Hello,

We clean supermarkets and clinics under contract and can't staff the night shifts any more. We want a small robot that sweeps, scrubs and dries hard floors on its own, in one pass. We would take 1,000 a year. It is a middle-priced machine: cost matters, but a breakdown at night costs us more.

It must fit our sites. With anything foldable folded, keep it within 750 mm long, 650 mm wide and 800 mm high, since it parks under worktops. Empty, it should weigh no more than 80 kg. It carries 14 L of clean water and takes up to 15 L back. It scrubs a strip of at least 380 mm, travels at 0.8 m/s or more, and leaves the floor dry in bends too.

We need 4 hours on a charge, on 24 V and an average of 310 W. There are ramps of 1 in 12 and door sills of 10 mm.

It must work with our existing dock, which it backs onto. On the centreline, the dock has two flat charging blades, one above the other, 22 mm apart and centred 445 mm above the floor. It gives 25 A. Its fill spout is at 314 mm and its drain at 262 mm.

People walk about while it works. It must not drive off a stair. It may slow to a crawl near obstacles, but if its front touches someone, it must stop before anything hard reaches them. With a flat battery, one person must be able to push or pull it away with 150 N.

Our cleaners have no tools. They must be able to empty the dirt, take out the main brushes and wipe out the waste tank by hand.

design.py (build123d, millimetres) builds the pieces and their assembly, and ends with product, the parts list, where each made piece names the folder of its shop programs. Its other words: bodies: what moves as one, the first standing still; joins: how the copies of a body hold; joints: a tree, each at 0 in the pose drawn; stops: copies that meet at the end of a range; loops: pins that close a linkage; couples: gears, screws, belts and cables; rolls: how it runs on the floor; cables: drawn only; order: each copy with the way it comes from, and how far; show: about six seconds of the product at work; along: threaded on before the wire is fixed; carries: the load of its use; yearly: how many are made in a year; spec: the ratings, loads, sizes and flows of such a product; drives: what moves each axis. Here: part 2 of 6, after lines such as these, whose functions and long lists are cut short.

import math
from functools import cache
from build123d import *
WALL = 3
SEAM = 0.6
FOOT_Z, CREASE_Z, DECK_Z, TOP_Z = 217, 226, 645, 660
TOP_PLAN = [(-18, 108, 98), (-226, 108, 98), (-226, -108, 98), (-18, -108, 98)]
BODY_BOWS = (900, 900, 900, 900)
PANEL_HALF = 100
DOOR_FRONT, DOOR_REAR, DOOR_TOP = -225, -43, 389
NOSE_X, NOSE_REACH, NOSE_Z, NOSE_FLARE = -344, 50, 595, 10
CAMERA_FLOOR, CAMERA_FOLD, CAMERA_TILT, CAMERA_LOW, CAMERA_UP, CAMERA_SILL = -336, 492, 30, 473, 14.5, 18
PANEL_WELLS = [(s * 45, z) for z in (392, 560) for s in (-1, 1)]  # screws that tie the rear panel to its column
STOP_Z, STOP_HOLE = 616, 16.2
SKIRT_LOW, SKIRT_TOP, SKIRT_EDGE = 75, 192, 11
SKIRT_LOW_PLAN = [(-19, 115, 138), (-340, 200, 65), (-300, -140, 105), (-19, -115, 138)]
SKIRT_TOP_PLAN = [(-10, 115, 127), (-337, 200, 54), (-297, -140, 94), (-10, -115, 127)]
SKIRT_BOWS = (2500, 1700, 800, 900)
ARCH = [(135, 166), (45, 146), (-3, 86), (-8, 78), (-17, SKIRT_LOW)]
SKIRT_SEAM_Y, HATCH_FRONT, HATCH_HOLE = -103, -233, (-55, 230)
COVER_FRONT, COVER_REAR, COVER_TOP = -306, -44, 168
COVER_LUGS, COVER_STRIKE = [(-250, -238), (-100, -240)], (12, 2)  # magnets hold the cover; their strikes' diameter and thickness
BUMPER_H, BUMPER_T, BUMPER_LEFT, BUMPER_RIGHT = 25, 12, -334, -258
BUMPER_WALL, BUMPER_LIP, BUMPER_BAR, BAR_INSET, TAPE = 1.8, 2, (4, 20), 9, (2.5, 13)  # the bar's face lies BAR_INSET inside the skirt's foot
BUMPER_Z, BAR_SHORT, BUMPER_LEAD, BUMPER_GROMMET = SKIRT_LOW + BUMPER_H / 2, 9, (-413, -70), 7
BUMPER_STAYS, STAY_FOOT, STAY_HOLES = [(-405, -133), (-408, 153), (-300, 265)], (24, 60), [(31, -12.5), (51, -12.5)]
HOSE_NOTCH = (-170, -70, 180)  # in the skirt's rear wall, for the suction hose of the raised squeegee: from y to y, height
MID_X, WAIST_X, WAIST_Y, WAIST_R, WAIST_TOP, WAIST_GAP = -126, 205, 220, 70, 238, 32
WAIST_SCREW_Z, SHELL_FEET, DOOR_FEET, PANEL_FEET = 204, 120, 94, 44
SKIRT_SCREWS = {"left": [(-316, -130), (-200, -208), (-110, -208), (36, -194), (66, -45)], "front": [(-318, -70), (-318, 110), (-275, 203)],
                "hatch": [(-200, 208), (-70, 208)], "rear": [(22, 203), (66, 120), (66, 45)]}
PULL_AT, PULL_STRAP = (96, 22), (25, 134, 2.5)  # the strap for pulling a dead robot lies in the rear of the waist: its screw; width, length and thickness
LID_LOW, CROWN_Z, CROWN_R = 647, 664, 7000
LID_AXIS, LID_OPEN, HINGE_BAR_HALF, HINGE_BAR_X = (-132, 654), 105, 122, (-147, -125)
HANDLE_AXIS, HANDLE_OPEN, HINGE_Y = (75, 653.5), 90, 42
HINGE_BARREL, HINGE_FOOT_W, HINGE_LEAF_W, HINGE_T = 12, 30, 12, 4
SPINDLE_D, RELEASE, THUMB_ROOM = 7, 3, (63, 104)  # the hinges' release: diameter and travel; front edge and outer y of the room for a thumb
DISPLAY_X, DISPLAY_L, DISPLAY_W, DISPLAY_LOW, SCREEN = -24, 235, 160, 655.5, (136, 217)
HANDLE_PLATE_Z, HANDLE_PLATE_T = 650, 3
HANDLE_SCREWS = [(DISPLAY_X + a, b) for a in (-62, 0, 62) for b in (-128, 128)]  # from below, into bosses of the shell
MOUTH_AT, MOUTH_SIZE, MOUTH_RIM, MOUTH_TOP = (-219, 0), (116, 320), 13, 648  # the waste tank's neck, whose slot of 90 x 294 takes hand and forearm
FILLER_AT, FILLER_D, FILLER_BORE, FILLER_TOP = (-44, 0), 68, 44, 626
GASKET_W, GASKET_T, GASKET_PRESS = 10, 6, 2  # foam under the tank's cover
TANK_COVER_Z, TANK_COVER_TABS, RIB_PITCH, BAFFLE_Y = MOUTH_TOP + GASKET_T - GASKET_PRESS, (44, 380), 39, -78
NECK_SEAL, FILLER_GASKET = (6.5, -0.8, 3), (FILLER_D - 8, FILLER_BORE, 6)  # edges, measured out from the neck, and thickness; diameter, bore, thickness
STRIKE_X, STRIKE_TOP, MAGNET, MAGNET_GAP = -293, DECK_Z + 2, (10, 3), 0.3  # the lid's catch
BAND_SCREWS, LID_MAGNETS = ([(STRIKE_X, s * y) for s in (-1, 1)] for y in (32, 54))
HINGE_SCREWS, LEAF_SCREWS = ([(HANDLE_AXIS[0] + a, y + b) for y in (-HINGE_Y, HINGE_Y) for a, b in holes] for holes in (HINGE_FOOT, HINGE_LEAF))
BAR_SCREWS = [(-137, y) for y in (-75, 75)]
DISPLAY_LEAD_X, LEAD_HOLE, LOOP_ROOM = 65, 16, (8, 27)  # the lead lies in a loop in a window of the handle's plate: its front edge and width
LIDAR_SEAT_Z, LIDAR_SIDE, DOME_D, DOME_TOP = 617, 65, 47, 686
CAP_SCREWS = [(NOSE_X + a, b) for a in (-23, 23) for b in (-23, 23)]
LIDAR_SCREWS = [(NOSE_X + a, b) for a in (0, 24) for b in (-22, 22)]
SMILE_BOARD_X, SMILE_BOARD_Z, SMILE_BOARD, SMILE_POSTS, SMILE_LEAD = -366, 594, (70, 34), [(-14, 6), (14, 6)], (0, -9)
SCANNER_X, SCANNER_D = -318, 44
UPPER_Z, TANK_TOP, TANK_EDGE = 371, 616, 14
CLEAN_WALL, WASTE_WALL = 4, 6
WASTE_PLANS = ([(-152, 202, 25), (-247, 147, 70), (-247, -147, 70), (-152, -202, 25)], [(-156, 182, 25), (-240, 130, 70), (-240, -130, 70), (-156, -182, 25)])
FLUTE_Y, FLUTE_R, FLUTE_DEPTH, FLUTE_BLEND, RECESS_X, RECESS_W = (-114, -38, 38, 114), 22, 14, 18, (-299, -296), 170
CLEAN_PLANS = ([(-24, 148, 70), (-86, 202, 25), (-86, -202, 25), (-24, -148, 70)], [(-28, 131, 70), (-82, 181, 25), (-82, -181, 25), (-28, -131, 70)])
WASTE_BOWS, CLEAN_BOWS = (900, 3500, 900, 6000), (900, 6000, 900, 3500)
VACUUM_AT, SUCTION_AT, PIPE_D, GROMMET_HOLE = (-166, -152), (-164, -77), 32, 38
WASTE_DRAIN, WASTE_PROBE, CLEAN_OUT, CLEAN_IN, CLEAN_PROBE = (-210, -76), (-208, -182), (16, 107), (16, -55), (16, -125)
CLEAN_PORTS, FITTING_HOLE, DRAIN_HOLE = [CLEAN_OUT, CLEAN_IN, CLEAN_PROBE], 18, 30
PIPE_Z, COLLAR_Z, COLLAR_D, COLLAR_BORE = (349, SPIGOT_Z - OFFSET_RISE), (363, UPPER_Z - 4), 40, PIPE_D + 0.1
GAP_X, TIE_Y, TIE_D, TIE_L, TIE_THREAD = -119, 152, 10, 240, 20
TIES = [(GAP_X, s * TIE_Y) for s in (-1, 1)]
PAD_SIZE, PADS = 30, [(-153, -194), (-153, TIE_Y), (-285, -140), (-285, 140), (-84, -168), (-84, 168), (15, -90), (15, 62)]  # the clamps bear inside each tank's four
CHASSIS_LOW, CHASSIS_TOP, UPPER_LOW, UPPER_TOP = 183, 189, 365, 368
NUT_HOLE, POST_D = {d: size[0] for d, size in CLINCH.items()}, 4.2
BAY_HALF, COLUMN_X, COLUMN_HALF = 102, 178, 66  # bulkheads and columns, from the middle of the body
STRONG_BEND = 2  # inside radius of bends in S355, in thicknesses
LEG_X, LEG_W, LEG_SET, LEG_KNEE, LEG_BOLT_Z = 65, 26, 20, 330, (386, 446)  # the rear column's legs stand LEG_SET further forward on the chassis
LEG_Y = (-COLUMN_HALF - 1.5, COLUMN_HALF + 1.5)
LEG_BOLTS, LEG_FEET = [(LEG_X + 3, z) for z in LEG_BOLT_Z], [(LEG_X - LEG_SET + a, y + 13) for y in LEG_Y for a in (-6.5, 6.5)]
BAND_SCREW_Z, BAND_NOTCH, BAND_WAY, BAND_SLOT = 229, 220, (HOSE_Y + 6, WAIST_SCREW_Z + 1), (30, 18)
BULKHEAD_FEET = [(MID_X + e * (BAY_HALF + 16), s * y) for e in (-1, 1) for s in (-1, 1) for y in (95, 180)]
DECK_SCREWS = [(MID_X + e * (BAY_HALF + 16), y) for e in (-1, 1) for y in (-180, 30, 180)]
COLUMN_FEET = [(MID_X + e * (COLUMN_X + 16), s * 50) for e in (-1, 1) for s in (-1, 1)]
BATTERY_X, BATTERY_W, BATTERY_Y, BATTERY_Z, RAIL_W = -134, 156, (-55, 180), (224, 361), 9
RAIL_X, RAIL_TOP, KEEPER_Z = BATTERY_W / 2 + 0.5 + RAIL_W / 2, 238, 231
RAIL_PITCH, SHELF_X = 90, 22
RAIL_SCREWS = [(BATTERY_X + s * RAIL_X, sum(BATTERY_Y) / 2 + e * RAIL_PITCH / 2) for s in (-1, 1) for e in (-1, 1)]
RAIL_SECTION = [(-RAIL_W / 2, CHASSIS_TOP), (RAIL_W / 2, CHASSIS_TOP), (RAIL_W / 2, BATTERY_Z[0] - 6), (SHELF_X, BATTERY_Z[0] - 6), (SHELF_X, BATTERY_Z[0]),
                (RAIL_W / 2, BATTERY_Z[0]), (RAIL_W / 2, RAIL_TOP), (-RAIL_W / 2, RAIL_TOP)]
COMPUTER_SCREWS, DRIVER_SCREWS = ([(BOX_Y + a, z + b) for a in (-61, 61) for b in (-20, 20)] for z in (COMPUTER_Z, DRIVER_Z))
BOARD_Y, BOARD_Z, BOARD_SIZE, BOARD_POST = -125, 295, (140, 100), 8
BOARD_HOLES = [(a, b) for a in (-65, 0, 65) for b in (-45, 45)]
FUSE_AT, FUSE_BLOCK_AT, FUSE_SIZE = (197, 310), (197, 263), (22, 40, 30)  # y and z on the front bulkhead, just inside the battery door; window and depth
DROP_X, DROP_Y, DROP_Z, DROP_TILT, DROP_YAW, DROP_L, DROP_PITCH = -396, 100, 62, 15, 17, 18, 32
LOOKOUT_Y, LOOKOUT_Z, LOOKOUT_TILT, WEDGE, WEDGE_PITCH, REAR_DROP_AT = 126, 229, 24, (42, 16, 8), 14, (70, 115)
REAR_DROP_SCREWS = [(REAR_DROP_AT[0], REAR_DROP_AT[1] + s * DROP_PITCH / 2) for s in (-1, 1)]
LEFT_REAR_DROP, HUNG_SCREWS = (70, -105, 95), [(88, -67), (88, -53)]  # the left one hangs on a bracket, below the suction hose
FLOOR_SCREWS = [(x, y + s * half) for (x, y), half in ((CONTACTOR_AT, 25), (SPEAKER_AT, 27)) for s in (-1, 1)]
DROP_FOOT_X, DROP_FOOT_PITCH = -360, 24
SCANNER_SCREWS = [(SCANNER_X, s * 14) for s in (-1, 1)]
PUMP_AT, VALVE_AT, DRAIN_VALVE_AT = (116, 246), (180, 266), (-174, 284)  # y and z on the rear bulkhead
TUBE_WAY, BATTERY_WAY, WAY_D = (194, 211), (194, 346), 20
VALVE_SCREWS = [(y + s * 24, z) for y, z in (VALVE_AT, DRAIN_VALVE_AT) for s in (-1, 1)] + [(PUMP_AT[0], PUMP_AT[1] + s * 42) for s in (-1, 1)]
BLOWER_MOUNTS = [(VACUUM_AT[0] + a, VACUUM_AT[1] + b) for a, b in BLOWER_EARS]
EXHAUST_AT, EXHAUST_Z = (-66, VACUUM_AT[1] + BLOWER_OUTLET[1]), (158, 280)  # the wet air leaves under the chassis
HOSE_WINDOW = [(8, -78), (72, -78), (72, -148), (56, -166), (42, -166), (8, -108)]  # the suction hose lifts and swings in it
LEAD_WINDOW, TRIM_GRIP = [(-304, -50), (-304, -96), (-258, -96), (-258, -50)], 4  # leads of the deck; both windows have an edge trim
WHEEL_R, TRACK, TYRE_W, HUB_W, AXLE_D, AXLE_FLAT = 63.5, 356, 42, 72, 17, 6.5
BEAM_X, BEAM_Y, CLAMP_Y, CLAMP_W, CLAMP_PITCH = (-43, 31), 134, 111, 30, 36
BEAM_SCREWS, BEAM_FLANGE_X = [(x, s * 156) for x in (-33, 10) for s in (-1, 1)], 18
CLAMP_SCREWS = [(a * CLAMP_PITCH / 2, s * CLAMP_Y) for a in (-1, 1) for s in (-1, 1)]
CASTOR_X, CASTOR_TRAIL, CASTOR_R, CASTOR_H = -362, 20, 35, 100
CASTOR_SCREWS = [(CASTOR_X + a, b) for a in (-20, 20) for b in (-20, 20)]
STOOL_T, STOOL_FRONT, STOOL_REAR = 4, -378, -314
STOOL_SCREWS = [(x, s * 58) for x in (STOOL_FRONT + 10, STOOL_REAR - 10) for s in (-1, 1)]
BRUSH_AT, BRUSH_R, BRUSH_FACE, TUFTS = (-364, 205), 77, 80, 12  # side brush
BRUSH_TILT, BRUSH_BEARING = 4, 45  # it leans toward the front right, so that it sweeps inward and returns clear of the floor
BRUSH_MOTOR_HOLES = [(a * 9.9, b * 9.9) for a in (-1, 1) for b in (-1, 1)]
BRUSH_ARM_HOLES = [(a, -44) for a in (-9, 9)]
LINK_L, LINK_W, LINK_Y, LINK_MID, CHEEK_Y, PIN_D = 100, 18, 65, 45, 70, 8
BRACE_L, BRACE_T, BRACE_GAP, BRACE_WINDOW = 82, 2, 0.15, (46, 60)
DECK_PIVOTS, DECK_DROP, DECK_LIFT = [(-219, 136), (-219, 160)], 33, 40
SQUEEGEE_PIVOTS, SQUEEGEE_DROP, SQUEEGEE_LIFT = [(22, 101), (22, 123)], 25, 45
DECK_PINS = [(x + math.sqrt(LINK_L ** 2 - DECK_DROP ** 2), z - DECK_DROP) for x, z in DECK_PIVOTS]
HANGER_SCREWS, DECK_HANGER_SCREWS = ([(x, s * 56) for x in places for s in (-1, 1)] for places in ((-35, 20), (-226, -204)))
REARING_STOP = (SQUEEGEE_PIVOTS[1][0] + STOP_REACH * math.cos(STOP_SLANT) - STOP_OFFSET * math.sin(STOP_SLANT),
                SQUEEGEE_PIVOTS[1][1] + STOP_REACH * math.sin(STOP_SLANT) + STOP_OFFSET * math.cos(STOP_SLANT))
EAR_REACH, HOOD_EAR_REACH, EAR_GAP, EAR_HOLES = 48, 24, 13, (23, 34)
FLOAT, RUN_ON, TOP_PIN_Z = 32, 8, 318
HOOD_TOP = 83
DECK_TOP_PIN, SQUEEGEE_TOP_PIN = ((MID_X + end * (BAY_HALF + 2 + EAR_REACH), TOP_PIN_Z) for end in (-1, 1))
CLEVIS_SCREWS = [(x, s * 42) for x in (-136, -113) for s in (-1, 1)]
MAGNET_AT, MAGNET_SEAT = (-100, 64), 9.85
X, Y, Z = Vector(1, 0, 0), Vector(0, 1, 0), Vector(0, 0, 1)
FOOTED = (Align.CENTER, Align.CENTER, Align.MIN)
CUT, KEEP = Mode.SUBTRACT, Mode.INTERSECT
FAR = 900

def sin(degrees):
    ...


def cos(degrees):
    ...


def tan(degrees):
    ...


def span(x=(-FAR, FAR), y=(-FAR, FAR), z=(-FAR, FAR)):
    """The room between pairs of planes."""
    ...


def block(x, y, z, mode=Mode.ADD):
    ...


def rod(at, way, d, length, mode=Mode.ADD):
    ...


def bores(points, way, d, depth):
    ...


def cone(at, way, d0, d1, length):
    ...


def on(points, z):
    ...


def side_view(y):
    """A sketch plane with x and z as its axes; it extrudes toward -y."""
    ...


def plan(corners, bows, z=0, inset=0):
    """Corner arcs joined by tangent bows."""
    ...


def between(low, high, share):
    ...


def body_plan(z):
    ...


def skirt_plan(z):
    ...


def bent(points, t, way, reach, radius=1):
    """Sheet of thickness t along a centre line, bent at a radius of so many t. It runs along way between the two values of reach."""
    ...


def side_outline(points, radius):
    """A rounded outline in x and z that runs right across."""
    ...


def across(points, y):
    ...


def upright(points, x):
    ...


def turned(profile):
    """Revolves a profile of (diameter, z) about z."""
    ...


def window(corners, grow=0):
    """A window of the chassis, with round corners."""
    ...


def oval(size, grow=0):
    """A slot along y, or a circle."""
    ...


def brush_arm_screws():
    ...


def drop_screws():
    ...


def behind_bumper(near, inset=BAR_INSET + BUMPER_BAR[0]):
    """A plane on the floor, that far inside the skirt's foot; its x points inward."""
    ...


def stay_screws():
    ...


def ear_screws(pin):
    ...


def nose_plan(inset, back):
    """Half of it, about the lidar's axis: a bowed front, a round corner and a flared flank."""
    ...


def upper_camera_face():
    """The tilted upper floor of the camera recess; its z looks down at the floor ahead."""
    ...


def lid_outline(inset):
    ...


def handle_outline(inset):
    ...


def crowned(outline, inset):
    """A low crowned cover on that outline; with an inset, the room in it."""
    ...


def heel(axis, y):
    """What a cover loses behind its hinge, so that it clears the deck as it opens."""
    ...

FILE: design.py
def hinge_notch():
    """Room under the handle's rear edge for the hinges, and for a thumb on either end of their spindle"""
    (front, outer), leaf, top = THUMB_ROOM, HINGE_Y + HINGE_FOOT_W / 2 + HINGE_LEAF_W + 2, HANDLE_AXIS[1] + HINGE_BARREL / 2 + 0.3
    return span((HANDLE_AXIS[0] - HINGE_BARREL / 2 - 0.5, FAR), (-leaf, leaf), (600, top)) + [span((front, FAR), (s * leaf, s * outer), (600, top)) for s in (-1, 1)]


def display_pocket(grow):
    with BuildPart() as pocket:
        with BuildSketch(Plane.XY.offset(DISPLAY_LOW - grow)):
            with Locations((DISPLAY_X, 0)):
                RectangleRounded(DISPLAY_W - 6 + 2 * grow, DISPLAY_L - 6 + 2 * grow, 5 + grow)
        extrude(amount=14, taper=-14)
    return pocket.part


def make_handle_shell():
    with BuildPart() as handle:
        add(crowned(handle_outline, 0))
        add(crowned(handle_outline, WALL) - display_pocket(2.5), mode=CUT)
        add([display_pocket(0), heel(HANDLE_AXIS, 120), hinge_notch()], mode=CUT)
        with BuildSketch(Plane.XY.offset(HANDLE_PLATE_Z)):
            with Locations((DISPLAY_X + 5, 0)):
                RectangleRounded(DISPLAY_W - 24, DISPLAY_L - 55, 6)
        extrude(amount=DISPLAY_LOW + 1.5 - HANDLE_PLATE_Z, mode=CUT)
        for at in on(HANDLE_SCREWS, HANDLE_PLATE_Z + HANDLE_PLATE_T):
            add(cone(at, Z, 6.2, 6.5, 12) & crowned(handle_outline, WALL / 2))
            add(cone(at, Z, 2.35, 2.2, 7), mode=CUT)
    return handle.part


def make_handle_plate():
    """Carries the push from the grips to the hinges."""
    with BuildPart() as plate:
        with BuildSketch(Plane.XY.offset(HANDLE_PLATE_Z)):
            add(handle_outline(WALL + 0.8))
            with Locations((HANDLE_AXIS[0] - HINGE_BARREL / 2 - 1, 0)):
                Rectangle(40, 400, align=(Align.MIN, Align.CENTER), mode=CUT)
            with Locations((LOOP_ROOM[0] + 50, 0)):
                RectangleRounded(100, LOOP_ROOM[1], 12, mode=CUT)
        extrude(amount=HANDLE_PLATE_T, dir=Z)
        add(hinge_notch(), mode=CUT)
        for points, d in ((HANDLE_SCREWS, 3.4), (LEAF_SCREWS, 4.5), (HINGE_SCREWS, 12)):  # the last let the hinges' screws through
            bores(on(points, HANDLE_PLATE_Z), Z, d, HANDLE_PLATE_T)
    return plate.part


def make_hinge_bar():
    with BuildPart() as bar:
        with BuildSketch(side_view(HINGE_BAR_HALF)) as profile:
            Polygon((HINGE_BAR_X[0], DECK_Z), (HINGE_BAR_X[1], DECK_Z), (HINGE_BAR_X[1], CROWN_Z - 1.5), (HINGE_BAR_X[0], CROWN_Z - 1.5), align=None)
            fillet(profile.vertices().group_by(Axis.Y)[-1], 6)
        extrude(amount=2 * HINGE_BAR_HALF, dir=-Y)
        for s in (-1, 1):
            rod((LID_AXIS[0], s * HINGE_BAR_HALF, LID_AXIS[1]), Y * -s, 5, 15, CUT)
        bores(on(BAR_SCREWS, DECK_Z), Z, 4.5, 20)
        bores(on(BAR_SCREWS, DECK_Z + 12), Z, 8.5, 8)
    return bar.part


def make_tank_cover():
    """Lies loose on the waste tank's mouth, so that it follows the tank's height, and the vacuum draws it down. Its skirt props the neck's long sides,
    its baffle keeps spray from the float valve, and its tabs reach over the finger wells"""
    skirt, under = -MOUTH_RIM - 1, Plane.XY.offset(TANK_COVER_Z)
    with BuildPart() as cover:
        extrude(under * oval(MOUTH_SIZE, skirt), amount=14, dir=-Z, taper=2)
        extrude(under * oval(MOUTH_SIZE, skirt - 2.4), amount=14, dir=-Z, taper=-1, mode=CUT)
        for y in range(-3 * RIB_PITCH, 4 * RIB_PITCH, RIB_PITCH):
            with BuildSketch(under, mode=Mode.PRIVATE) as rib:
                with Locations((0, y)):
                    Rectangle(MOUTH_SIZE[0], 2.4 if y == BAFFLE_Y else 1.8)
            web = extrude(under * rib.sketch_local, amount=40 if y == BAFFLE_Y else 8, dir=-Z, taper=0.7, mode=Mode.PRIVATE)
            add(web & extrude(under * oval(MOUTH_SIZE, skirt - 1), amount=41, dir=-Z, taper=1, mode=Mode.PRIVATE))
        with BuildSketch(under):
            add([oval(MOUTH_SIZE), oval(TANK_COVER_TABS)])
        extrude(amount=WALL)
    return cover.part


def oval_ring(outer, inner, t):
    """Its edges are measured out from the waste tank's neck."""
    with BuildPart() as gasket:
        with BuildSketch():
            add(oval(MOUTH_SIZE, outer))
            add(oval(MOUTH_SIZE, inner), mode=CUT)
        extrude(amount=t)
    return gasket.part


LID_GASKET = (GASKET_W - MOUTH_RIM, -MOUTH_RIM, GASKET_T)


def make_lid_gasket():
    """Closed-cell foam, stuck under the tank's cover and drawn before the vacuum squeezes it"""
    return oval_ring(*LID_GASKET)


def soft_ring(d, bore, t):
    with BuildPart() as gasket:
        with BuildSketch():
            Circle(d / 2)
            Circle(bore / 2, mode=CUT)
        extrude(amount=t)
    return gasket.part


def make_neck_seal():
    """Stuck under the top band, it grips the waste tank's neck and keeps rinsing water out of the body"""
    return oval_ring(*NECK_SEAL)


def make_filler_gasket():
    """Squeezed by a third between the clean tank's neck and the funnel"""
    return soft_ring(*FILLER_GASKET)


def make_lid_strike():
    """The lid's magnets land on its ends, clear of its screws"""
    with BuildPart() as strike:
        with BuildSketch():
            SlotCenterToCenter(2 * LID_MAGNETS[1][1], 13, rotation=90)
        extrude(amount=STRIKE_TOP - DECK_Z)
        bores([(0, y, 0) for _, y in BAND_SCREWS], Z, 4.5, STRIKE_TOP - DECK_Z)
    return strike.part


def make_nose_cap():
    with BuildPart() as cap:
        with BuildSketch(Plane.XY.offset(TOP_Z - 3)) as outline:
            add(Face(plan(TOP_PLAN, BODY_BOWS, inset=-0.5)))
            with Locations((-340, 0)):
                Rectangle(100, 2 * PANEL_HALF - SEAM, mode=KEEP)
            with Locations((NOSE_X, 0)):
                add(nose_plan(-0.5, 20))
                add(nose_plan(-0.5, 20).mirror(Plane.XZ))
            fillet([v for v in outline.vertices() if -333 < v.X < -325 and 45 < abs(v.Y) < 65], 8)
            add(lid_outline(-2), mode=CUT)
            with Locations((NOSE_X, 0)):
                Circle(DOME_D / 2 + 0.5, mode=CUT)
            with Locations(*CAP_SCREWS):
                Circle(3.4 / 2, mode=CUT)
        extrude(amount=3, dir=Z)
    return cap.part


# ---------------------------------------------------------------- skirt and bumper

@cache
def skirt_hull(inset=0):
    with BuildPart() as skirt:
        add(Solid.make_loft([plan(skirt_plan(z), SKIRT_BOWS, z, inset) for z in (SKIRT_LOW - 55, SKIRT_TOP - inset)], ruled=True))
        fillet(skirt.faces().sort_by(Axis.Z)[-1].edges(), SKIRT_EDGE - inset)
    return skirt.part


def skirt_opening(front, rear, top, side, grow):
    """Narrows upward, by the mould's draft."""
    lean = (top - SKIRT_LOW) * tan(0.6)
    with BuildPart() as opening:
        with BuildSketch(side_view(side * 150)):
            Polygon((front - lean / 2 - grow, SKIRT_LOW - 1), (rear + lean / 2 + grow, SKIRT_LOW - 1), (rear - lean / 2 + grow, top + grow), (front + lean / 2 - grow, top + grow), align=None)
        extrude(amount=150, dir=Y * side)
    return opening.part


def cover_outline(grow):
    return skirt_opening(COVER_FRONT, COVER_REAR, COVER_TOP, -1, grow)


def hatch_outline(grow):
    return skirt_opening(HATCH_FRONT, DOOR_REAR, SKIRT_TOP + 3, 1, grow)


@cache
def arch():
    """The opening over the squeegee."""
    with BuildPart() as opening:
        with BuildSketch(side_view(300)):
            with BuildLine():
                ThreePointArc(*ARCH[:3])
                ThreePointArc(*ARCH[2:])
                Polyline(ARCH[-1], (ARCH[-1][0], 0), (ARCH[0][0], 0), ARCH[0])
            make_face()
        extrude(amount=600, dir=-Y)
    return opening.part


def bumper_zone(grow):
    return span((-FAR, BUMPER_LEFT + grow), (-FAR, 0), (0, SKIRT_LOW + BUMPER_H + grow)) + span((-FAR, BUMPER_RIGHT + grow), (0, FAR), (0, SKIRT_LOW + BUMPER_H + grow))


def hose_notch():
    left, right, top = HOSE_NOTCH
    with BuildPart() as notch:
        with BuildSketch(Plane.YZ.offset(MID_X + WAIST_X)) as edge:
            Polygon((left - 10, top - 30), (right + 10, top - 30), (right, top), (left, top), align=None)
            fillet(edge.vertices(), 8)
        extrude(amount=60)
    return notch.part


def skirt_piece(zone, screws):
    with BuildPart() as piece:
        add(skirt_hull() & (zone & span(z=(SKIRT_LOW, FAR))))
        add(skirt_hull(WALL), mode=CUT)
        add([arch(), bumper_zone(SEAM)], mode=CUT)
        with BuildSketch(Plane.XY.offset(SKIRT_TOP + 1)):
            with Locations((MID_X, 0)):
                RectangleRounded(2 * WAIST_X - 40, 2 * WAIST_Y - 40, WAIST_R - 20)
            with Locations((SCANNER_X, 0), (MID_X + WAIST_X - 20, 0)):
                Circle(SCANNER_D / 2 + 3)
            with Locations(*screws):
                Circle(4.5 / 2)
        extrude(amount=-5, mode=CUT)
    return piece.part


def make_left_skirt():
    with BuildPart() as skirt:
        add(skirt_piece(span((-FAR, MID_X), (-FAR, SKIRT_SEAM_Y - SEAM / 2)) + span((MID_X, FAR), (-FAR, -SEAM / 2)), SKIRT_SCREWS["left"]))
        add([cover_outline(0), hose_notch()], mode=CUT)
        for at in on(COVER_LUGS, COVER_TOP - SEAM + COVER_STRIKE[1]):
            add(cone(at, Z, 8, 8.6, SKIRT_TOP - COVER_TOP - 3))
            add(cone(at, Z, 3.9, 3.5, SKIRT_TOP - COVER_TOP - 4), mode=CUT)
        with BuildSketch(Plane.XY.offset(CHASSIS_TOP - 1)):  # room for the exhaust pipe and the suction hose
            add(window(HOSE_WINDOW, TRIM_GRIP + 1))
            with Locations(EXHAUST_AT):
                Circle(GROMMET_HOLE / 2 + 4)
        extrude(amount=WALL + 1, mode=CUT)
    return skirt.part


def make_front_skirt():
    return skirt_piece(span((-FAR, HATCH_FRONT + 2), (SKIRT_SEAM_Y + SEAM / 2, FAR)) - hatch_outline(SEAM / 2), SKIRT_SCREWS["front"])


def make_drive_hatch():
    with BuildPart() as hatch:
        add(skirt_piece(hatch_outline(-SEAM / 2), SKIRT_SCREWS["hatch"]))
        bores(on([HATCH_HOLE], SKIRT_TOP), -Z, 8, 2 * WALL)
    return hatch.part


def make_rear_skirt():
    with BuildPart() as skirt:
        add(skirt_piece(span((DOOR_REAR - 2, FAR), (SEAM / 2, FAR)) - hatch_outline(SEAM / 2), SKIRT_SCREWS["rear"]))
        bores(on([PULL_AT], SKIRT_TOP), -Z, 5.5, 2 * WALL)
    return skirt.part


def brush_cover_room(inset):
    lugs = [span((x - 14, x + 14), (-FAR, y + 9), (COVER_TOP - SEAM - inset, FAR)) for x, y in COVER_LUGS]
    return skirt_hull(inset) - lugs


def make_brush_cover():
    """Hangs on two magnets, and is pulled off by hand to let the tray and the rollers out."""
    with BuildPart() as cover:
        add(skirt_hull() & (cover_outline(-SEAM) & span(z=(SKIRT_LOW, FAR))))
        add(brush_cover_room(WALL), mode=CUT)
        bores(on(COVER_LUGS, COVER_TOP), -Z, MAGNET_SEAT, 5)
    return cover.part


def foot_band(outer, inner, high, edge=0):
    """A hoop at the bumper's height, between two insets of the skirt's foot; its outer edges may be round."""
    with BuildPart() as hoop:
        extrude(Face(plan(SKIRT_LOW_PLAN, SKIRT_BOWS, BUMPER_Z, outer)), amount=high / 2, both=True)
        if edge:
            fillet(hoop.faces().filter_by(Plane.XY).edges(), edge)
        extrude(Face(plan(SKIRT_LOW_PLAN, SKIRT_BOWS, BUMPER_Z, inner)), amount=high, both=True, mode=CUT)
    return hoop.part


def bumper_ends(short):
    """Left and right, that far short of the bumper's."""
    foot = plan(SKIRT_LOW_PLAN, SKIRT_BOWS)
    return [behind_bumper((x - short, side * max(side * at.Y for at in (foot & Plane.YZ.offset(x - short)).vertices())), BAR_INSET) for x, side in ((BUMPER_LEFT, -1), (BUMPER_RIGHT, 1))]


def bumper_strip(outer, inner, high, short):
    with BuildPart() as strip:
        add(foot_band(outer, inner, high))
        for end, side in zip(bumper_ends(short), (-1, 1)):
            split(bisect_by=Plane(end.origin, z_dir=end.y_dir * -side))
    return strip.part


def bumper_room():
    """The hollow, the groove for the bar, and the slit between the lips"""
    (t, high), nose = BUMPER_BAR, BUMPER_WALL - BUMPER_T
    room = foot_band(nose, BAR_INSET - 1.5, BUMPER_H - 2 * BUMPER_WALL, 6 - BUMPER_WALL) + foot_band(BAR_INSET, BAR_INSET + t, high) + foot_band(0, 2 * t + BAR_INSET, high - 2 * BUMPER_LIP)
    return room - foot_band(nose - 1, BAR_INSET - TAPE[0] - 0.3, BUMPER_WALL)


def bumper_body():
    return foot_band(-BUMPER_T, BAR_INSET + BUMPER_BAR[0] + BUMPER_WALL, BUMPER_H, 6) & bumper_zone(0)


def make_bumper():
    with BuildPart() as bumper:
        add(bumper_body())
        add(bumper_room() & (bumper_zone(0).moved(Pos(-BUMPER_WALL, 0))), mode=CUT)
    return bumper.part


def bumper_lead():
    """Where the switch's lead leaves the back of the bar."""
    return behind_bumper(BUMPER_LEAD).offset(BUMPER_Z)


def make_bumper_bar():
    with BuildPart() as bar:
        add(bumper_strip(BAR_INSET, BAR_INSET + BUMPER_BAR[0], BUMPER_BAR[1], BAR_SHORT))
        bores([bumper_lead().from_local_coords((1, 0, 0))], -bumper_lead().x_dir, BUMPER_GROMMET, BUMPER_BAR[0] + 2)
    return bar.part


def make_bumper_stay():
    """Welded behind the bar and screwed under the chassis."""
    (front, rear), top, half = STAY_FOOT, CHASSIS_LOW - 1.5, TAPE[1] / 2
    with BuildPart() as stay:
        add(bent([(0, SKIRT_LOW), (0, top), (-20, top)], 3, X, (0, rear)))
        add(side_outline([(-5, BUMPER_Z - half), (16, BUMPER_Z - half), (rear + 5, 178), (rear + 5, 200), (front, 200), (front, 170), (4, BUMPER_Z + half), (-5, BUMPER_Z + half)], 2), mode=KEEP)
        bores(on(STAY_HOLES, CHASSIS_LOW), -Z, 5.5, 3)
    return stay.part


# ---------------------------------------------------------------- tanks

def clean_plan(share, inset):
    return plan(between(*CLEAN_PLANS, share), CLEAN_BOWS, inset=inset)


def waste_plan(share, inset):
    corners = between(*WASTE_PLANS, share)
    (x, half, r), front = corners[0], RECESS_X[0] + (RECESS_X[1] - RECESS_X[0]) * share
    with BuildSketch() as outline:
        add(Face(plan(corners, WASTE_BOWS, inset=inset)))
        plain = outline.vertices()
        with Locations(*[(x + r + (half ** 2 - y ** 2) / (2 * WASTE_BOWS[-1]) + FLUTE_R - FLUTE_DEPTH, y) for y in FLUTE_Y]):
            Circle(FLUTE_R + inset, mode=CUT)
        with Locations((front - 50, 0)):
            RectangleRounded(100 + 2 * inset, RECESS_W + 2 * inset, FLUTE_R + 8 + inset, mode=CUT)
        wall = Face(plan(corners, WASTE_BOWS, inset=inset)).outer_wire()
        fillet([v for v in outline.vertices() if wall.distance_to(v) < 0.01 and min(v.distance_to(old) for old in plain) > 0.01], FLUTE_BLEND - inset)
    return outline.face().outer_wire()

def tank_body(outline, neck_at, neck_size, neck_top, inset):
    """The tank inside its mould, with the neck still shut."""
    low, high, neck = UPPER_Z + inset, TANK_TOP - inset, neck_top - TANK_TOP
    with BuildPart() as tank:
        add(Solid.make_loft([outline((z - UPPER_Z) / (TANK_TOP - UPPER_Z), inset).moved(Pos(0, 0, z)) for z in (low, high)], ruled=True))
        fillet(tank.faces().filter_by(Plane.XY).edges(), TANK_EDGE - inset)
        extrude(Pos(*neck_at, high) * oval(neck_size, 1 - inset), amount=neck, dir=Z, taper=math.degrees(math.atan(1 / neck)))
        fillet(tank.faces().filter_by(Plane.XY).sort_by(Axis.Z)[-2].inner_wires().edges(), 2 + inset)
        fillet(tank.faces().sort_by(Axis.Z)[-1].edges(), 6.5 - inset)
    return tank.part


WASTE_TANK = (waste_plan, MOUTH_AT, MOUTH_SIZE, MOUTH_TOP)
CLEAN_TANK = (clean_plan, FILLER_AT, (FILLER_D, FILLER_D), FILLER_TOP)
WASTE_HOLES = [([VACUUM_AT, SUCTION_AT], GROMMET_HOLE), ([WASTE_DRAIN], DRAIN_HOLE), ([WASTE_PROBE], FITTING_HOLE)]


def make_waste_tank():
    with BuildPart() as tank:
        add(tank_body(*WASTE_TANK, 0))
        add(tank_body(*WASTE_TANK, WASTE_WALL), mode=CUT)
        extrude(Pos(*MOUTH_AT, MOUTH_TOP) * oval(MOUTH_SIZE, -MOUTH_RIM), amount=WASTE_WALL, dir=-Z, mode=CUT)
        for points, d in WASTE_HOLES:
            bores(on(points, UPPER_Z), Z, d, WASTE_WALL)
    return tank.part


def make_clean_tank():
    with BuildPart() as tank:
        add(tank_body(*CLEAN_TANK, 0))
        add(tank_body(*CLEAN_TANK, CLEAN_WALL), mode=CUT)
        bores(on([FILLER_AT], FILLER_TOP), -Z, FILLER_BORE, CLEAN_WALL)
        bores(on(CLEAN_PORTS, UPPER_Z - 1), Z, FITTING_HOLE, 7)
    return tank.part


def make_tank_clamp():
    with BuildPart() as clamp:
        with BuildSketch():
            SlotOverall(76, 26)
            Circle(5.5 / 2, mode=CUT)
        extrude(amount=3)
    return clamp.part


def make_tie_rod():
    """A pillar, tapped at both ends. It stops short of the tanks' tops, so that its upper screw draws the clamp down on them."""
    with BuildPart() as pillar:
        rod((0, 0, 0), Z, TIE_D, TIE_L)
        bores([(0, 0, 0)], Z, 5, TIE_THREAD)
        bores([(0, 0, TIE_L)], -Z, 5, TIE_THREAD)
        add([cone((0, 0, 0), Z, 6, 5, 0.5), cone((0, 0, TIE_L), -Z, 6, 5, 0.5)], mode=CUT)
    return pillar.part


def make_tank_pad():
    with BuildPart() as pad:
        with BuildSketch():
            RectangleRounded(PAD_SIZE, PAD_SIZE, 5)
        extrude(amount=UPPER_Z - UPPER_TOP)
    return pad.part


def pipe(d, bore, z):
    with BuildPart() as length:
        with BuildSketch():
            Circle(d / 2)
            Circle(bore / 2, mode=CUT)
        extrude(amount=z[1] - z[0])
    return length.part


def make_standpipe():
    return pipe(PIPE_D, PIPE_D - 4, PIPE_Z)


def make_pipe_collar():
    """Cemented on a standpipe under its seal, so that the pipe can't be pushed into the tank."""
    return pipe(COLLAR_D, COLLAR_BORE, COLLAR_Z)


def make_exhaust_pipe():
    return pipe(PIPE_D, PIPE_D - 4, EXHAUST_Z)


MUFFLER_D, MUFFLER_BORE, MUFFLER_Z = 48, PIPE_D - 0.4, (134, CHASSIS_LOW - 5)


def make_muffler():
    return pipe(MUFFLER_D, MUFFLER_BORE, MUFFLER_Z)


# ---------------------------------------------------------------- frame

def make_chassis_plate():
    with BuildPart() as plate:
        with BuildSketch(Plane.XY.offset(CHASSIS_LOW)):
            add(Face(plan(SKIRT_TOP_PLAN, SKIRT_BOWS, inset=21)))
            add([window(HOSE_WINDOW), window(LEAD_WINDOW)], mode=CUT)
            for x, y, long, wide in ((DECK_TOP_PIN[0], 0, 36, 26), (52, 0, 40, 28),  # actuators
                                     (-80, -100, 70, 60), (-292, 172, 26, 20)):  # leads of the wheels, water tube
                with Locations((x, y)):
                    RectangleRounded(long, wide, 8, mode=CUT)
        extrude(amount=CHASSIS_TOP - CHASSIS_LOW, dir=Z)
        skirt = [at for screws in SKIRT_SCREWS.values() for at in screws]
        for points, d in ((REAR_DROP_SCREWS, 3), (SCANNER_SCREWS, 3.4), (skirt + FLOOR_SCREWS + drop_screws(), 4),
                          (HANGER_SCREWS + DECK_HANGER_SCREWS + STOOL_SCREWS + LEG_FEET + brush_arm_screws() + stay_screws() + [PULL_AT], 5),
                          (BULKHEAD_FEET + RAIL_SCREWS, 5.5), (BEAM_SCREWS, 6.6), ([EXHAUST_AT], GROMMET_HOLE)):
            bores(on(points, CHASSIS_LOW), Z, d, CHASSIS_TOP - CHASSIS_LOW)
    return plate.part


def make_upper_deck():
    with BuildPart() as deck:
        with BuildSketch(Plane.XY.offset(UPPER_LOW)):
            add(Face(plan(body_plan(UPPER_TOP), BODY_BOWS, inset=12)))
            with Locations((MID_X - COLUMN_X - 56, 0), (MID_X + COLUMN_X + 56, 0)):  # leads
                RectangleRounded(60, 84, 6, mode=CUT)
            with Locations(*[(LEG_X, y) for y in LEG_Y]):
                Rectangle(LEG_W + 2, 5, mode=CUT)
            SlotCenterPoint([(a + b) / 2 for a, b in zip(SUCTION_AT, WASTE_DRAIN)], SUCTION_AT, 49, mode=CUT)
        extrude(amount=UPPER_TOP - UPPER_LOW, dir=Z)
        for points, d in ((COLUMN_FEET, NUT_HOLE[4]), (DECK_SCREWS + BLOWER_MOUNTS, 4.5), (TIES, 5.5), ([WASTE_PROBE, *CLEAN_PORTS], 28), ([VACUUM_AT], 49)):
            bores(on(points, UPPER_LOW), Z, d, 3)
    return deck.part


def bulkhead(end):
    web, x, y = MID_X + end * (BAY_HALF + 1), MID_X + end * (BAY_HALF + 26), WAIST_Y - 3
    with BuildPart() as wall:
        add(bent([(x, CHASSIS_TOP + 1), (web, CHASSIS_TOP + 1), (web, UPPER_LOW - 1), (x, UPPER_LOW - 1)], 2, Y, (-190, 190)))
        add(bent([(x + end * 6, -y), (web, -y), (web, y), (x + end * 6, y)], 2, Z, (CHASSIS_TOP + 7, UPPER_LOW - 7)))
        bores(on([p for p in BULKHEAD_FEET if (p[0] - MID_X) * end > 0], CHASSIS_TOP), Z, NUT_HOLE[5], 2)
        bores(on([p for p in DECK_SCREWS if (p[0] - MID_X) * end > 0], UPPER_LOW), -Z, NUT_HOLE[4], 2)
        bores([(MID_X + end * SHELL_FEET, -WAIST_Y, z) for z in (WAIST_SCREW_Z, BAND_SCREW_Z)], Y, NUT_HOLE[4], 2 * WAIST_Y)
        bores([(web - 1, *TUBE_WAY)], X, WAY_D, 2)  # water tube and leads
    return wall.part


def make_front_bulkhead():
    x = MID_X - BAY_HALF - 2
    with BuildPart() as wall:
        add(bulkhead(-1))
        with BuildSketch(Plane.YZ.offset(x)):
            with Locations((-110, 219)):  # harness
                RectangleRounded(110, 34, 8)
            with Locations(BATTERY_WAY):
                Circle(WAY_D / 2)
            with Locations(FUSE_AT, FUSE_BLOCK_AT):
                Rectangle(FUSE_SIZE[0] + 0.4, FUSE_SIZE[1] + 0.4)
        extrude(amount=2, mode=CUT)
        bores(upright(COMPUTER_SCREWS + DRIVER_SCREWS + ear_screws(DECK_TOP_PIN[1] + FLOAT / 2), x), X, NUT_HOLE[4], 2)
        bores(upright([(BOARD_Y + a, BOARD_Z + b) for a, b in BOARD_HOLES], x), X, POST_D, 2)
    return wall.part


def make_rear_bulkhead():
    x = MID_X + BAY_HALF
    with BuildPart() as wall:
        add(bulkhead(1))
        with BuildSketch(Plane.YZ.offset(x)):
            with Locations((-98, 272)):  # hoses and harness
                RectangleRounded(80, 140, 12)
            with Locations((DRAIN_VALVE_AT[0], 224)):
                RectangleRounded(44, 40, 8)
        extrude(amount=2, mode=CUT)
        bores(upright(VALVE_SCREWS + ear_screws(SQUEEGEE_TOP_PIN[1] + FLOAT / 2), x), X, NUT_HOLE[4], 2)
    return wall.part


def make_waist_band():
    """The right half, about the middle of the body; the left half is the same piece."""
    x, y, r = WAIST_X, WAIST_Y, WAIST_R
    with BuildPart() as band:
        with BuildSketch(Plane.XY.offset(SKIRT_TOP)):
            RectangleRounded(2 * x, 2 * y, r)
            RectangleRounded(2 * x - 4, 2 * y - 4, r - 2, mode=CUT)
            split(bisect_by=Plane.XZ.offset(-WAIST_GAP), keep=Keep.BOTTOM)
        extrude(amount=WAIST_TOP - SKIRT_TOP)
        block((-BAY_HALF - 4, BAY_HALF + 4), (0, FAR), (BAND_NOTCH, FAR), CUT)  # the battery slides over it
        bores([(s * SHELL_FEET, y, z) for s in (-1, 1) for z in (WAIST_SCREW_Z, BAND_SCREW_Z)], -Y, 4.5, 2)
        bores([(s * DOOR_FEET, y, WAIST_SCREW_Z) for s in (-1, 1)], -Y, NUT_HOLE[4], 2)
        bores([(-x, PANEL_FEET, WAIST_SCREW_Z)], X, NUT_HOLE[4], 2 * x)
        bores([(-x, LOOKOUT_Y + s * WEDGE_PITCH / 2, LOOKOUT_Z) for s in (-1, 1)], X, 4.5, 2 * x)
        with BuildSketch(Plane.YZ):  # drain hose and the lights' leads
            with Locations(BAND_WAY):
                SlotOverall(*BAND_SLOT)
        extrude(amount=x, both=True, mode=CUT)
    return band.part


def column(end, t, deep, top, radius=1):
    """A channel with a foot, and a shelf that carries the top band."""
    web, y = MID_X + end * (COLUMN_X + t / 2), COLUMN_HALF - t / 2
    low, high = UPPER_TOP + t / 2, DECK_Z - WALL - t / 2
    with BuildPart() as post:
        add(bent([(web + end * 22, low), (web, low), (web, high), (web - end * top, high)], t, Y, (-y + 3 * t, y - 3 * t), radius))
        add(bent([(web + end * deep, -y), (web, -y), (web, y), (web + end * deep, y)], t, Z, (low + 3 * t, high - 3 * t), radius))
        bores(on([p for p in COLUMN_FEET if (p[0] - MID_X) * end > 0], UPPER_TOP), Z, 4.5, t)
    return post.part


COLUMN_FACE = MID_X - COLUMN_X - 2
CAMERA_BRACKET_SCREWS, SEAT_SCREWS = [(s * 25, 449) for s in (-1, 1)], [(s * 18, 592) for s in (-1, 1)]


def make_front_column():
    with BuildPart() as post:
        add(column(-1, 2, 14, 19))
        bores(on(BAND_SCREWS, DECK_Z - WALL), -Z, NUT_HOLE[4], 2)
        bores(upright(CAMERA_BRACKET_SCREWS + SEAT_SCREWS, COLUMN_FACE), X, 4.5, 2)
        bores([(COLUMN_FACE, s * 22.5, CAMERA_LOW) for s in (-1, 1)], X, 9, 2)
    return post.part


def make_rear_column():
    """Takes the push on the handle and the dock's push on the rear panel."""
    with BuildPart() as post:
        add(column(1, 3, 24, 40, STRONG_BEND))
        bores(on(HINGE_SCREWS, DECK_Z - WALL), -Z, NUT_HOLE[5], 3)
        bores(across(LEG_BOLTS, -COLUMN_HALF), Y, NUT_HOLE[5], 2 * COLUMN_HALF)
        bores(upright(PANEL_WELLS, MID_X + COLUMN_X), X, NUT_HOLE[4], 3)
        bores([(MID_X + COLUMN_X, 0, STOP_Z - 2)], X, 24, 3)
    return post.part


def make_column_leg():
    """Carries the rear column on down to the chassis. It stands on y = 0, with its foot toward +y."""
    foot, top, half = LEG_X - LEG_SET, LEG_BOLT_Z[1] + 10, LEG_W / 2
    with BuildPart() as leg:
        add(bent([(0, top + 5), (0, CHASSIS_TOP + 1.5), (21, CHASSIS_TOP + 1.5)], 3, X, (foot - half, LEG_X + half), STRONG_BEND))
        edge = [(foot, CHASSIS_LOW - 9), (foot, WAIST_TOP), (LEG_X, LEG_KNEE), (LEG_X, top)]
        add(side_outline([(x - half, z) for x, z in edge] + [(x + half, z) for x, z in edge[::-1]], 5), mode=KEEP)
        bores(across(LEG_BOLTS, -2), Y, 5.5, 4)
        bores([(x, y - LEG_Y[0], CHASSIS_TOP) for x, y in LEG_FEET[:2]], Z, 5.5, 3)
    return leg.part


def drop_face():
    """The foot of a drop sensor on its bracket; its z looks ahead and down, its x points up."""
    way = Vector(-cos(DROP_TILT), 0, -sin(DROP_TILT))
    return Plane(Vector(DROP_X, 0, DROP_Z) - way * DROP_L, x_dir=(-sin(DROP_TILT), 0, cos(DROP_TILT)), z_dir=way)


def make_drop_bracket():
    """Holds a drop sensor under the bumper."""
    face, top = drop_face().offset(-1.5), CHASSIS_LOW - 1.5
    tip, fold = (face.from_local_coords((a, 0, 0)) for a in (-9, 13))
    with BuildPart() as bracket:
        add(bent([(tip.X, tip.Z), (fold.X, fold.Z), (fold.X, top), (DROP_FOOT_X + 8, top)], 3, Y, (-21, 21)))
        bores([face.from_local_coords((0, s * DROP_PITCH / 2, 2)) for s in (-1, 1)], -face.z_dir, 3, 4)
        bores([(DROP_FOOT_X, s * DROP_FOOT_PITCH / 2, CHASSIS_LOW) for s in (-1, 1)], -Z, 4.5, 3)
    return bracket.part


def make_rear_drop_bracket():
    """Hangs the left rear drop sensor below the suction hose, clear of links and squeegee."""
    (x, y, z), wall, top = LEFT_REAR_DROP, -80, CHASSIS_LOW - 1.5
    with BuildPart() as bracket:
        add(bent([(-45, top), (wall, top), (wall, z + 1.5), (y - 21, z + 1.5)], 3, X, (0, 120)))
        add(side_outline([(x - 9, 85), (x + 9, 85), (x + 9, 110), (x + 27, 150), (x + 27, 195), (x + 9, 195), (x + 9, 165), (x - 9, 125)], 2), mode=KEEP)
        bores([(x, y + s * DROP_PITCH / 2, z) for s in (-1, 1)], Z, 3, 3)
        bores(on(HUNG_SCREWS, CHASSIS_LOW), -Z, 4.5, 3)
    return bracket.part


def wedge_face():
    """The slanted face of a wedge whose back lies on z = 0, with its x up."""
    return Plane((0, 0, WEDGE[2]), x_dir=(cos(LOOKOUT_TILT), 0, sin(LOOKOUT_TILT)), z_dir=(-sin(LOOKOUT_TILT), 0, cos(LOOKOUT_TILT)))


def make_sensor_wedge():
    """On the waist band, behind the shell's foot; it aims a drop sensor out through the waist."""
    (wide, high, t), face = WEDGE, wedge_face()
    with BuildPart() as wedge:
        Box(high, wide, 2 * t, align=FOOTED)
        split(bisect_by=face, keep=Keep.BOTTOM)
        bores([(0, s * WEDGE_PITCH / 2, 0) for s in (-1, 1)], Z, 4, 2 * t)
        bores([face.from_local_coords((0, s * DROP_PITCH / 2, 0)) for s in (-1, 1)], -face.z_dir, 3, 2 * t)
    return wedge.part


def camera_places():
    """The lens faces of the lower and the upper camera; z looks out."""
    return [Plane((COLUMN_FACE - 27, 0, CAMERA_LOW), x_dir=-Y, z_dir=-X), upper_camera_face().offset(-WALL - 0.3)]


def make_camera_bracket():
    x, back = COLUMN_FACE - 1, camera_places()[1].offset(-26)
    fold, tip = back.origin.Z - (x - back.origin.X) / tan(CAMERA_TILT), back.from_local_coords((0, 10, 0))
    with BuildPart() as bracket:
        add(bent([(x, 440), (x, fold), (tip.X, tip.Z)], 2, Y, (-34, 34)))
        bores(upright(CAMERA_BRACKET_SCREWS, x - 1), X, NUT_HOLE[4], 2)
        for face in camera_places():
            bores([face.from_local_coords((s * 22.5, 0, -24)) for s in (-1, 1)], -face.z_dir, 3.4, 4)
    return bracket.part


def make_lidar_seat():
    front, z = SMILE_BOARD_X + BOARD_POST + 1, LIDAR_SEAT_Z - 1
    with BuildPart() as bracket:
        add(bent([(front, 590), (front, z), (COLUMN_FACE - 1, z), (COLUMN_FACE - 1, 583)], 2, Y, (-30, 30)))
        bores(upright(SEAT_SCREWS, COLUMN_FACE), -X, NUT_HOLE[4], 2)
        bores(upright([(a, SMILE_BOARD_Z + b) for a, b in SMILE_POSTS], front - 1), X, POST_D, 2)
        bores(on(LIDAR_SCREWS, LIDAR_SEAT_Z), -Z, 3.4, 2)
    return bracket.part


def make_battery_rail():
    """About its own middle; its shelf points to +x."""
    long = BATTERY_Y[1] - BATTERY_Y[0]
    with BuildPart() as rail:
        with BuildSketch(side_view(long / 2)):
            Polygon(*RAIL_SECTION, align=None)
        extrude(amount=long, dir=-Y)
        bores([(0, s * RAIL_PITCH / 2, CHASSIS_TOP) for s in (-1, 1)], Z, 5, 11)
        for s in (-1, 1):
            rod((0, s * long / 2, KEEPER_Z), Y * -s, 4, 10, CUT)
    return rail.part


def make_battery_keeper():
    with BuildPart() as keeper:
        with BuildSketch():
            SlotCenterToCenter(2 * RAIL_X, 14)
            with GridLocations(2 * RAIL_X, 0, 2, 1):
                Circle(4.5 / 2, mode=CUT)
        extrude(amount=3)
    return keeper.part


def make_axle_beam():
    low, top = WHEEL_R + AXLE_FLAT + 2, CHASSIS_LOW - 2
    with BuildPart() as beam:
        add(bent([(-BEAM_Y - 32, top), (-BEAM_Y, top), (-BEAM_Y, low), (BEAM_Y, low), (BEAM_Y, top), (BEAM_Y + 32, top)], 4, X, BEAM_X))
        add(side_outline([(BEAM_X[0] - 20, 40), (BEAM_X[1] + 8, 40), (BEAM_X[1] + 8, 100), (BEAM_FLANGE_X, 160), (BEAM_FLANGE_X, 200), (BEAM_X[0] - 20, 200)], 6), mode=KEEP)
        bores(on(BEAM_SCREWS, CHASSIS_LOW), -Z, NUT_HOLE[6], 4)
        bores(on(CLAMP_SCREWS, low - 2), Z, 9, 4)
    return beam.part


CLAMP_SIZE = (54, WHEEL_R - 17.5, WHEEL_R + AXLE_FLAT - 0.5)  # length, bottom, top


def make_axle_clamp():
    """Presses the flat of the hub motor's shaft against the beam."""
    long, low, top = CLAMP_SIZE
    with BuildPart() as clamp:
        with BuildSketch(side_view(CLAMP_W / 2)):
            with Locations((0, low)):
                Rectangle(long, top - low, align=(Align.CENTER, Align.MIN))
            with Locations((0, WHEEL_R + 10)):
                SlotCenterToCenter(20, AXLE_D, rotation=90, mode=CUT)
        extrude(amount=CLAMP_W)
        bores([(s * CLAMP_PITCH / 2, 0, low) for s in (-1, 1)], Z, 8, top - low)
    return clamp.part


def make_castor_stool():
    """Its flanges run on behind the castor and take the blow of a sill."""
    low, top = CASTOR_H + STOOL_T / 2, CHASSIS_LOW - STOOL_T / 2
    with BuildPart() as stool:
        add(bent([(-68, top), (-39.5, top), (-39.5, low), (39.5, low), (39.5, top), (68, top)], STOOL_T, X, (CASTOR_X - 28, STOOL_REAR), STRONG_BEND))
        add(side_outline([(CASTOR_X - 28, 90), (CASTOR_X + 28, 90), (CASTOR_X + 28, 115), (STOOL_REAR, 170), (STOOL_REAR, 195),
                          (STOOL_FRONT, 195), (STOOL_FRONT, 170), (CASTOR_X - 28, 115)], 2), mode=KEEP)
        bores(on(CASTOR_SCREWS, CASTOR_H), Z, 5.5, STOOL_T)
        bores(on(STOOL_SCREWS, CHASSIS_LOW), -Z, 5.5, STOOL_T)
    return stool.part


def make_brush_arm():
    """About the motor's face, with y outward; its shelf slopes down that way."""
    shelf, leg, top = Plane(Rot(-BRUSH_TILT, 0, 0)), -28, CHASSIS_LOW - BRUSH_FACE - 1.5
    tip = shelf.from_local_coords((0, 22, -1.5))
    with BuildPart() as arm:
        add(bent([(tip.Y, tip.Z), (leg, tip.Z + (tip.Y - leg) * tan(BRUSH_TILT)), (leg, top), (leg - 26, top)], 3, X, (-20, 20)))
        fillet(arm.edges().filter_by(Axis((0, 0, 0), shelf.z_dir)).group_by(Axis.Y)[-1], 14)
        bores([shelf.origin], -shelf.z_dir, 18.2, 3)
        bores([shelf.from_local_coords(at) for at in BRUSH_MOTOR_HOLES], -shelf.z_dir, 3.4, 3)
        bores(on(BRUSH_ARM_HOLES, top - 1.5), Z, 5.5, 3)
    return arm.part


# ---------------------------------------------------------------- lifts

def cheeks(web, tip, outline, pins):
    """A channel whose two cheeks carry link pins."""
    with BuildPart() as channel:
        add(bent([(-CHEEK_Y, tip), (-CHEEK_Y, web), (CHEEK_Y, web), (CHEEK_Y, tip)], 3, X, (-FAR, FAR)))
        add(side_outline(outline, 6), mode=KEEP)
        bores(across(pins, -80), Y, PIN_D + 0.2, 160)
    return channel.part


def make_link_hanger():
    with BuildPart() as hanger:
        add(cheeks(CHASSIS_LOW - 1.5, 80, [(-45, 200), (-45, 160), (6, 90), (36, 90), (53, 130), (53, 200)], SQUEEGEE_PIVOTS + [REARING_STOP]))
        with BuildSketch(Plane.XY.offset(CHASSIS_LOW)):  # the actuator passes
            with Locations((56, 0)):
                RectangleRounded(44, 30, 8)
        extrude(amount=-3, mode=CUT)
        bores(on(HANGER_SCREWS, CHASSIS_LOW), -Z, 5.5, 3)
    return hanger.part


def make_deck_hanger():
    x, low = DECK_PIVOTS[0]
    with BuildPart() as hanger:
        add(cheeks(CHASSIS_LOW - 1.5, 110, [(x - 18, 200), (x - 18, 165), (x - 10, low - 10), (x + 10, low - 10), (x + 24, 165), (x + 24, 200)], DECK_PIVOTS))
        bores(on(DECK_HANGER_SCREWS, CHASSIS_LOW), -Z, 5.5, 3)
        bores(on(RAIL_SCREWS[:1], CHASSIS_LOW), -Z, 12, 3)  # clears a screw of the battery rail
    return hanger.part


def make_deck_clevis():
    with BuildPart() as clevis:
        add(cheeks(HOOD_TOP + 1.5, 150, [(-145, 70), (-104, 70), (-104, 112), (-114, 138), (-135, 138), (-145, 112)], DECK_PINS))
        bores(on(CLEVIS_SCREWS, HOOD_TOP), Z, 4.5, 3)
    return clevis.part


def make_link_yoke():
    """Pivots on the y axis; its arms point to +x."""
    with BuildPart() as yoke:
        add(bent([(LINK_L + 12, -LINK_Y), (-18.5, -LINK_Y), (-18.5, LINK_Y), (LINK_L + 12, LINK_Y)], 3, Z, (-LINK_W / 2, LINK_W / 2)))
        with BuildSketch(side_view(80)):
            with Locations((LINK_L / 2 - 20, 0)):
                SlotCenterToCenter(LINK_L + 40, LINK_W)
        extrude(amount=160, mode=KEEP)
        bores(across([(0, 0), (LINK_L, 0)], -80), Y, 10, 160)
        bores(across([(LINK_MID, 0)], -80), Y, PIN_D + 0.2, 160)
    return yoke.part


def make_link_brace():
    """Welded between a yoke's arms, under its pins: the link bears 700 N from the side. The window takes the actuator's eye."""
    with BuildPart() as brace:
        with BuildSketch(Plane.XY.offset(1 - LINK_W / 2)):
            with Locations((LINK_L / 2, 0)):
                Rectangle(BRACE_L, 2 * (LINK_Y - 1.5 - BRACE_GAP))
                RectangleRounded(*BRACE_WINDOW, 12, mode=CUT)
        extrude(amount=BRACE_T)
    return brace.part


def actuator_ear(reach, play):
    """Stands on z = 0 with its foot toward +y; its pin has that play along x."""
    y, half = EAR_GAP / 2 + 1.5, 11 + play / 2
    with BuildPart() as ear:
        add(bent([(y, reach + 10), (y, 1.5), (EAR_HOLES[1] + 7, 1.5)], 3, X, (-half, half)))
        fillet(ear.edges().filter_by(Axis.Y).group_by(Axis.Z)[-1], 10)
        with BuildSketch(side_view(EAR_GAP)):
            with Locations((0, reach)):
                if play:
                    SlotCenterToCenter(play, PIN_D + 0.3)
                else:
                    Circle((PIN_D + 0.2) / 2)
        extrude(amount=EAR_GAP, mode=CUT)
        bores([(0, b, 0) for b in EAR_HOLES], Z, 4.5, 3)
    return ear.part


def make_actuator_ear():
    return actuator_ear(HOOD_EAR_REACH, 0)


def make_slotted_ear():
    return actuator_ear(EAR_REACH, FLOAT)


PIN_GRIPS = {"Link pin": 2 * CHEEK_Y + 3 + 1.4, "Lift pin": 2 * LINK_Y + 3 + 1.2, "Ear pin": EAR_GAP + 6 + 0.8}  # width and end play, which covers the scatter of two bends and the coat
PIN_GROOVE, PIN_END = (6, 0.75), 3  # for E-clips DIN 6799 size 6


def grooved_pin(grip):
    (d, w), half = PIN_GROOVE, grip / 2
    end = [(PIN_D, half), (d, half), (d, half + w), (PIN_D, half + w), (PIN_D, half + PIN_END - 0.5), (PIN_D - 1, half + PIN_END), (0, half + PIN_END)]
    with BuildPart() as pin:
        turned([(d, -z) for d, z in end[::-1]] + end)
    return pin.part


def make_link_pin():
    return grooved_pin(PIN_GRIPS["Link pin"])


def make_lift_pin():
    return grooved_pin(PIN_GRIPS["Lift pin"])


def make_ear_pin():
    return grooved_pin(PIN_GRIPS["Ear pin"])
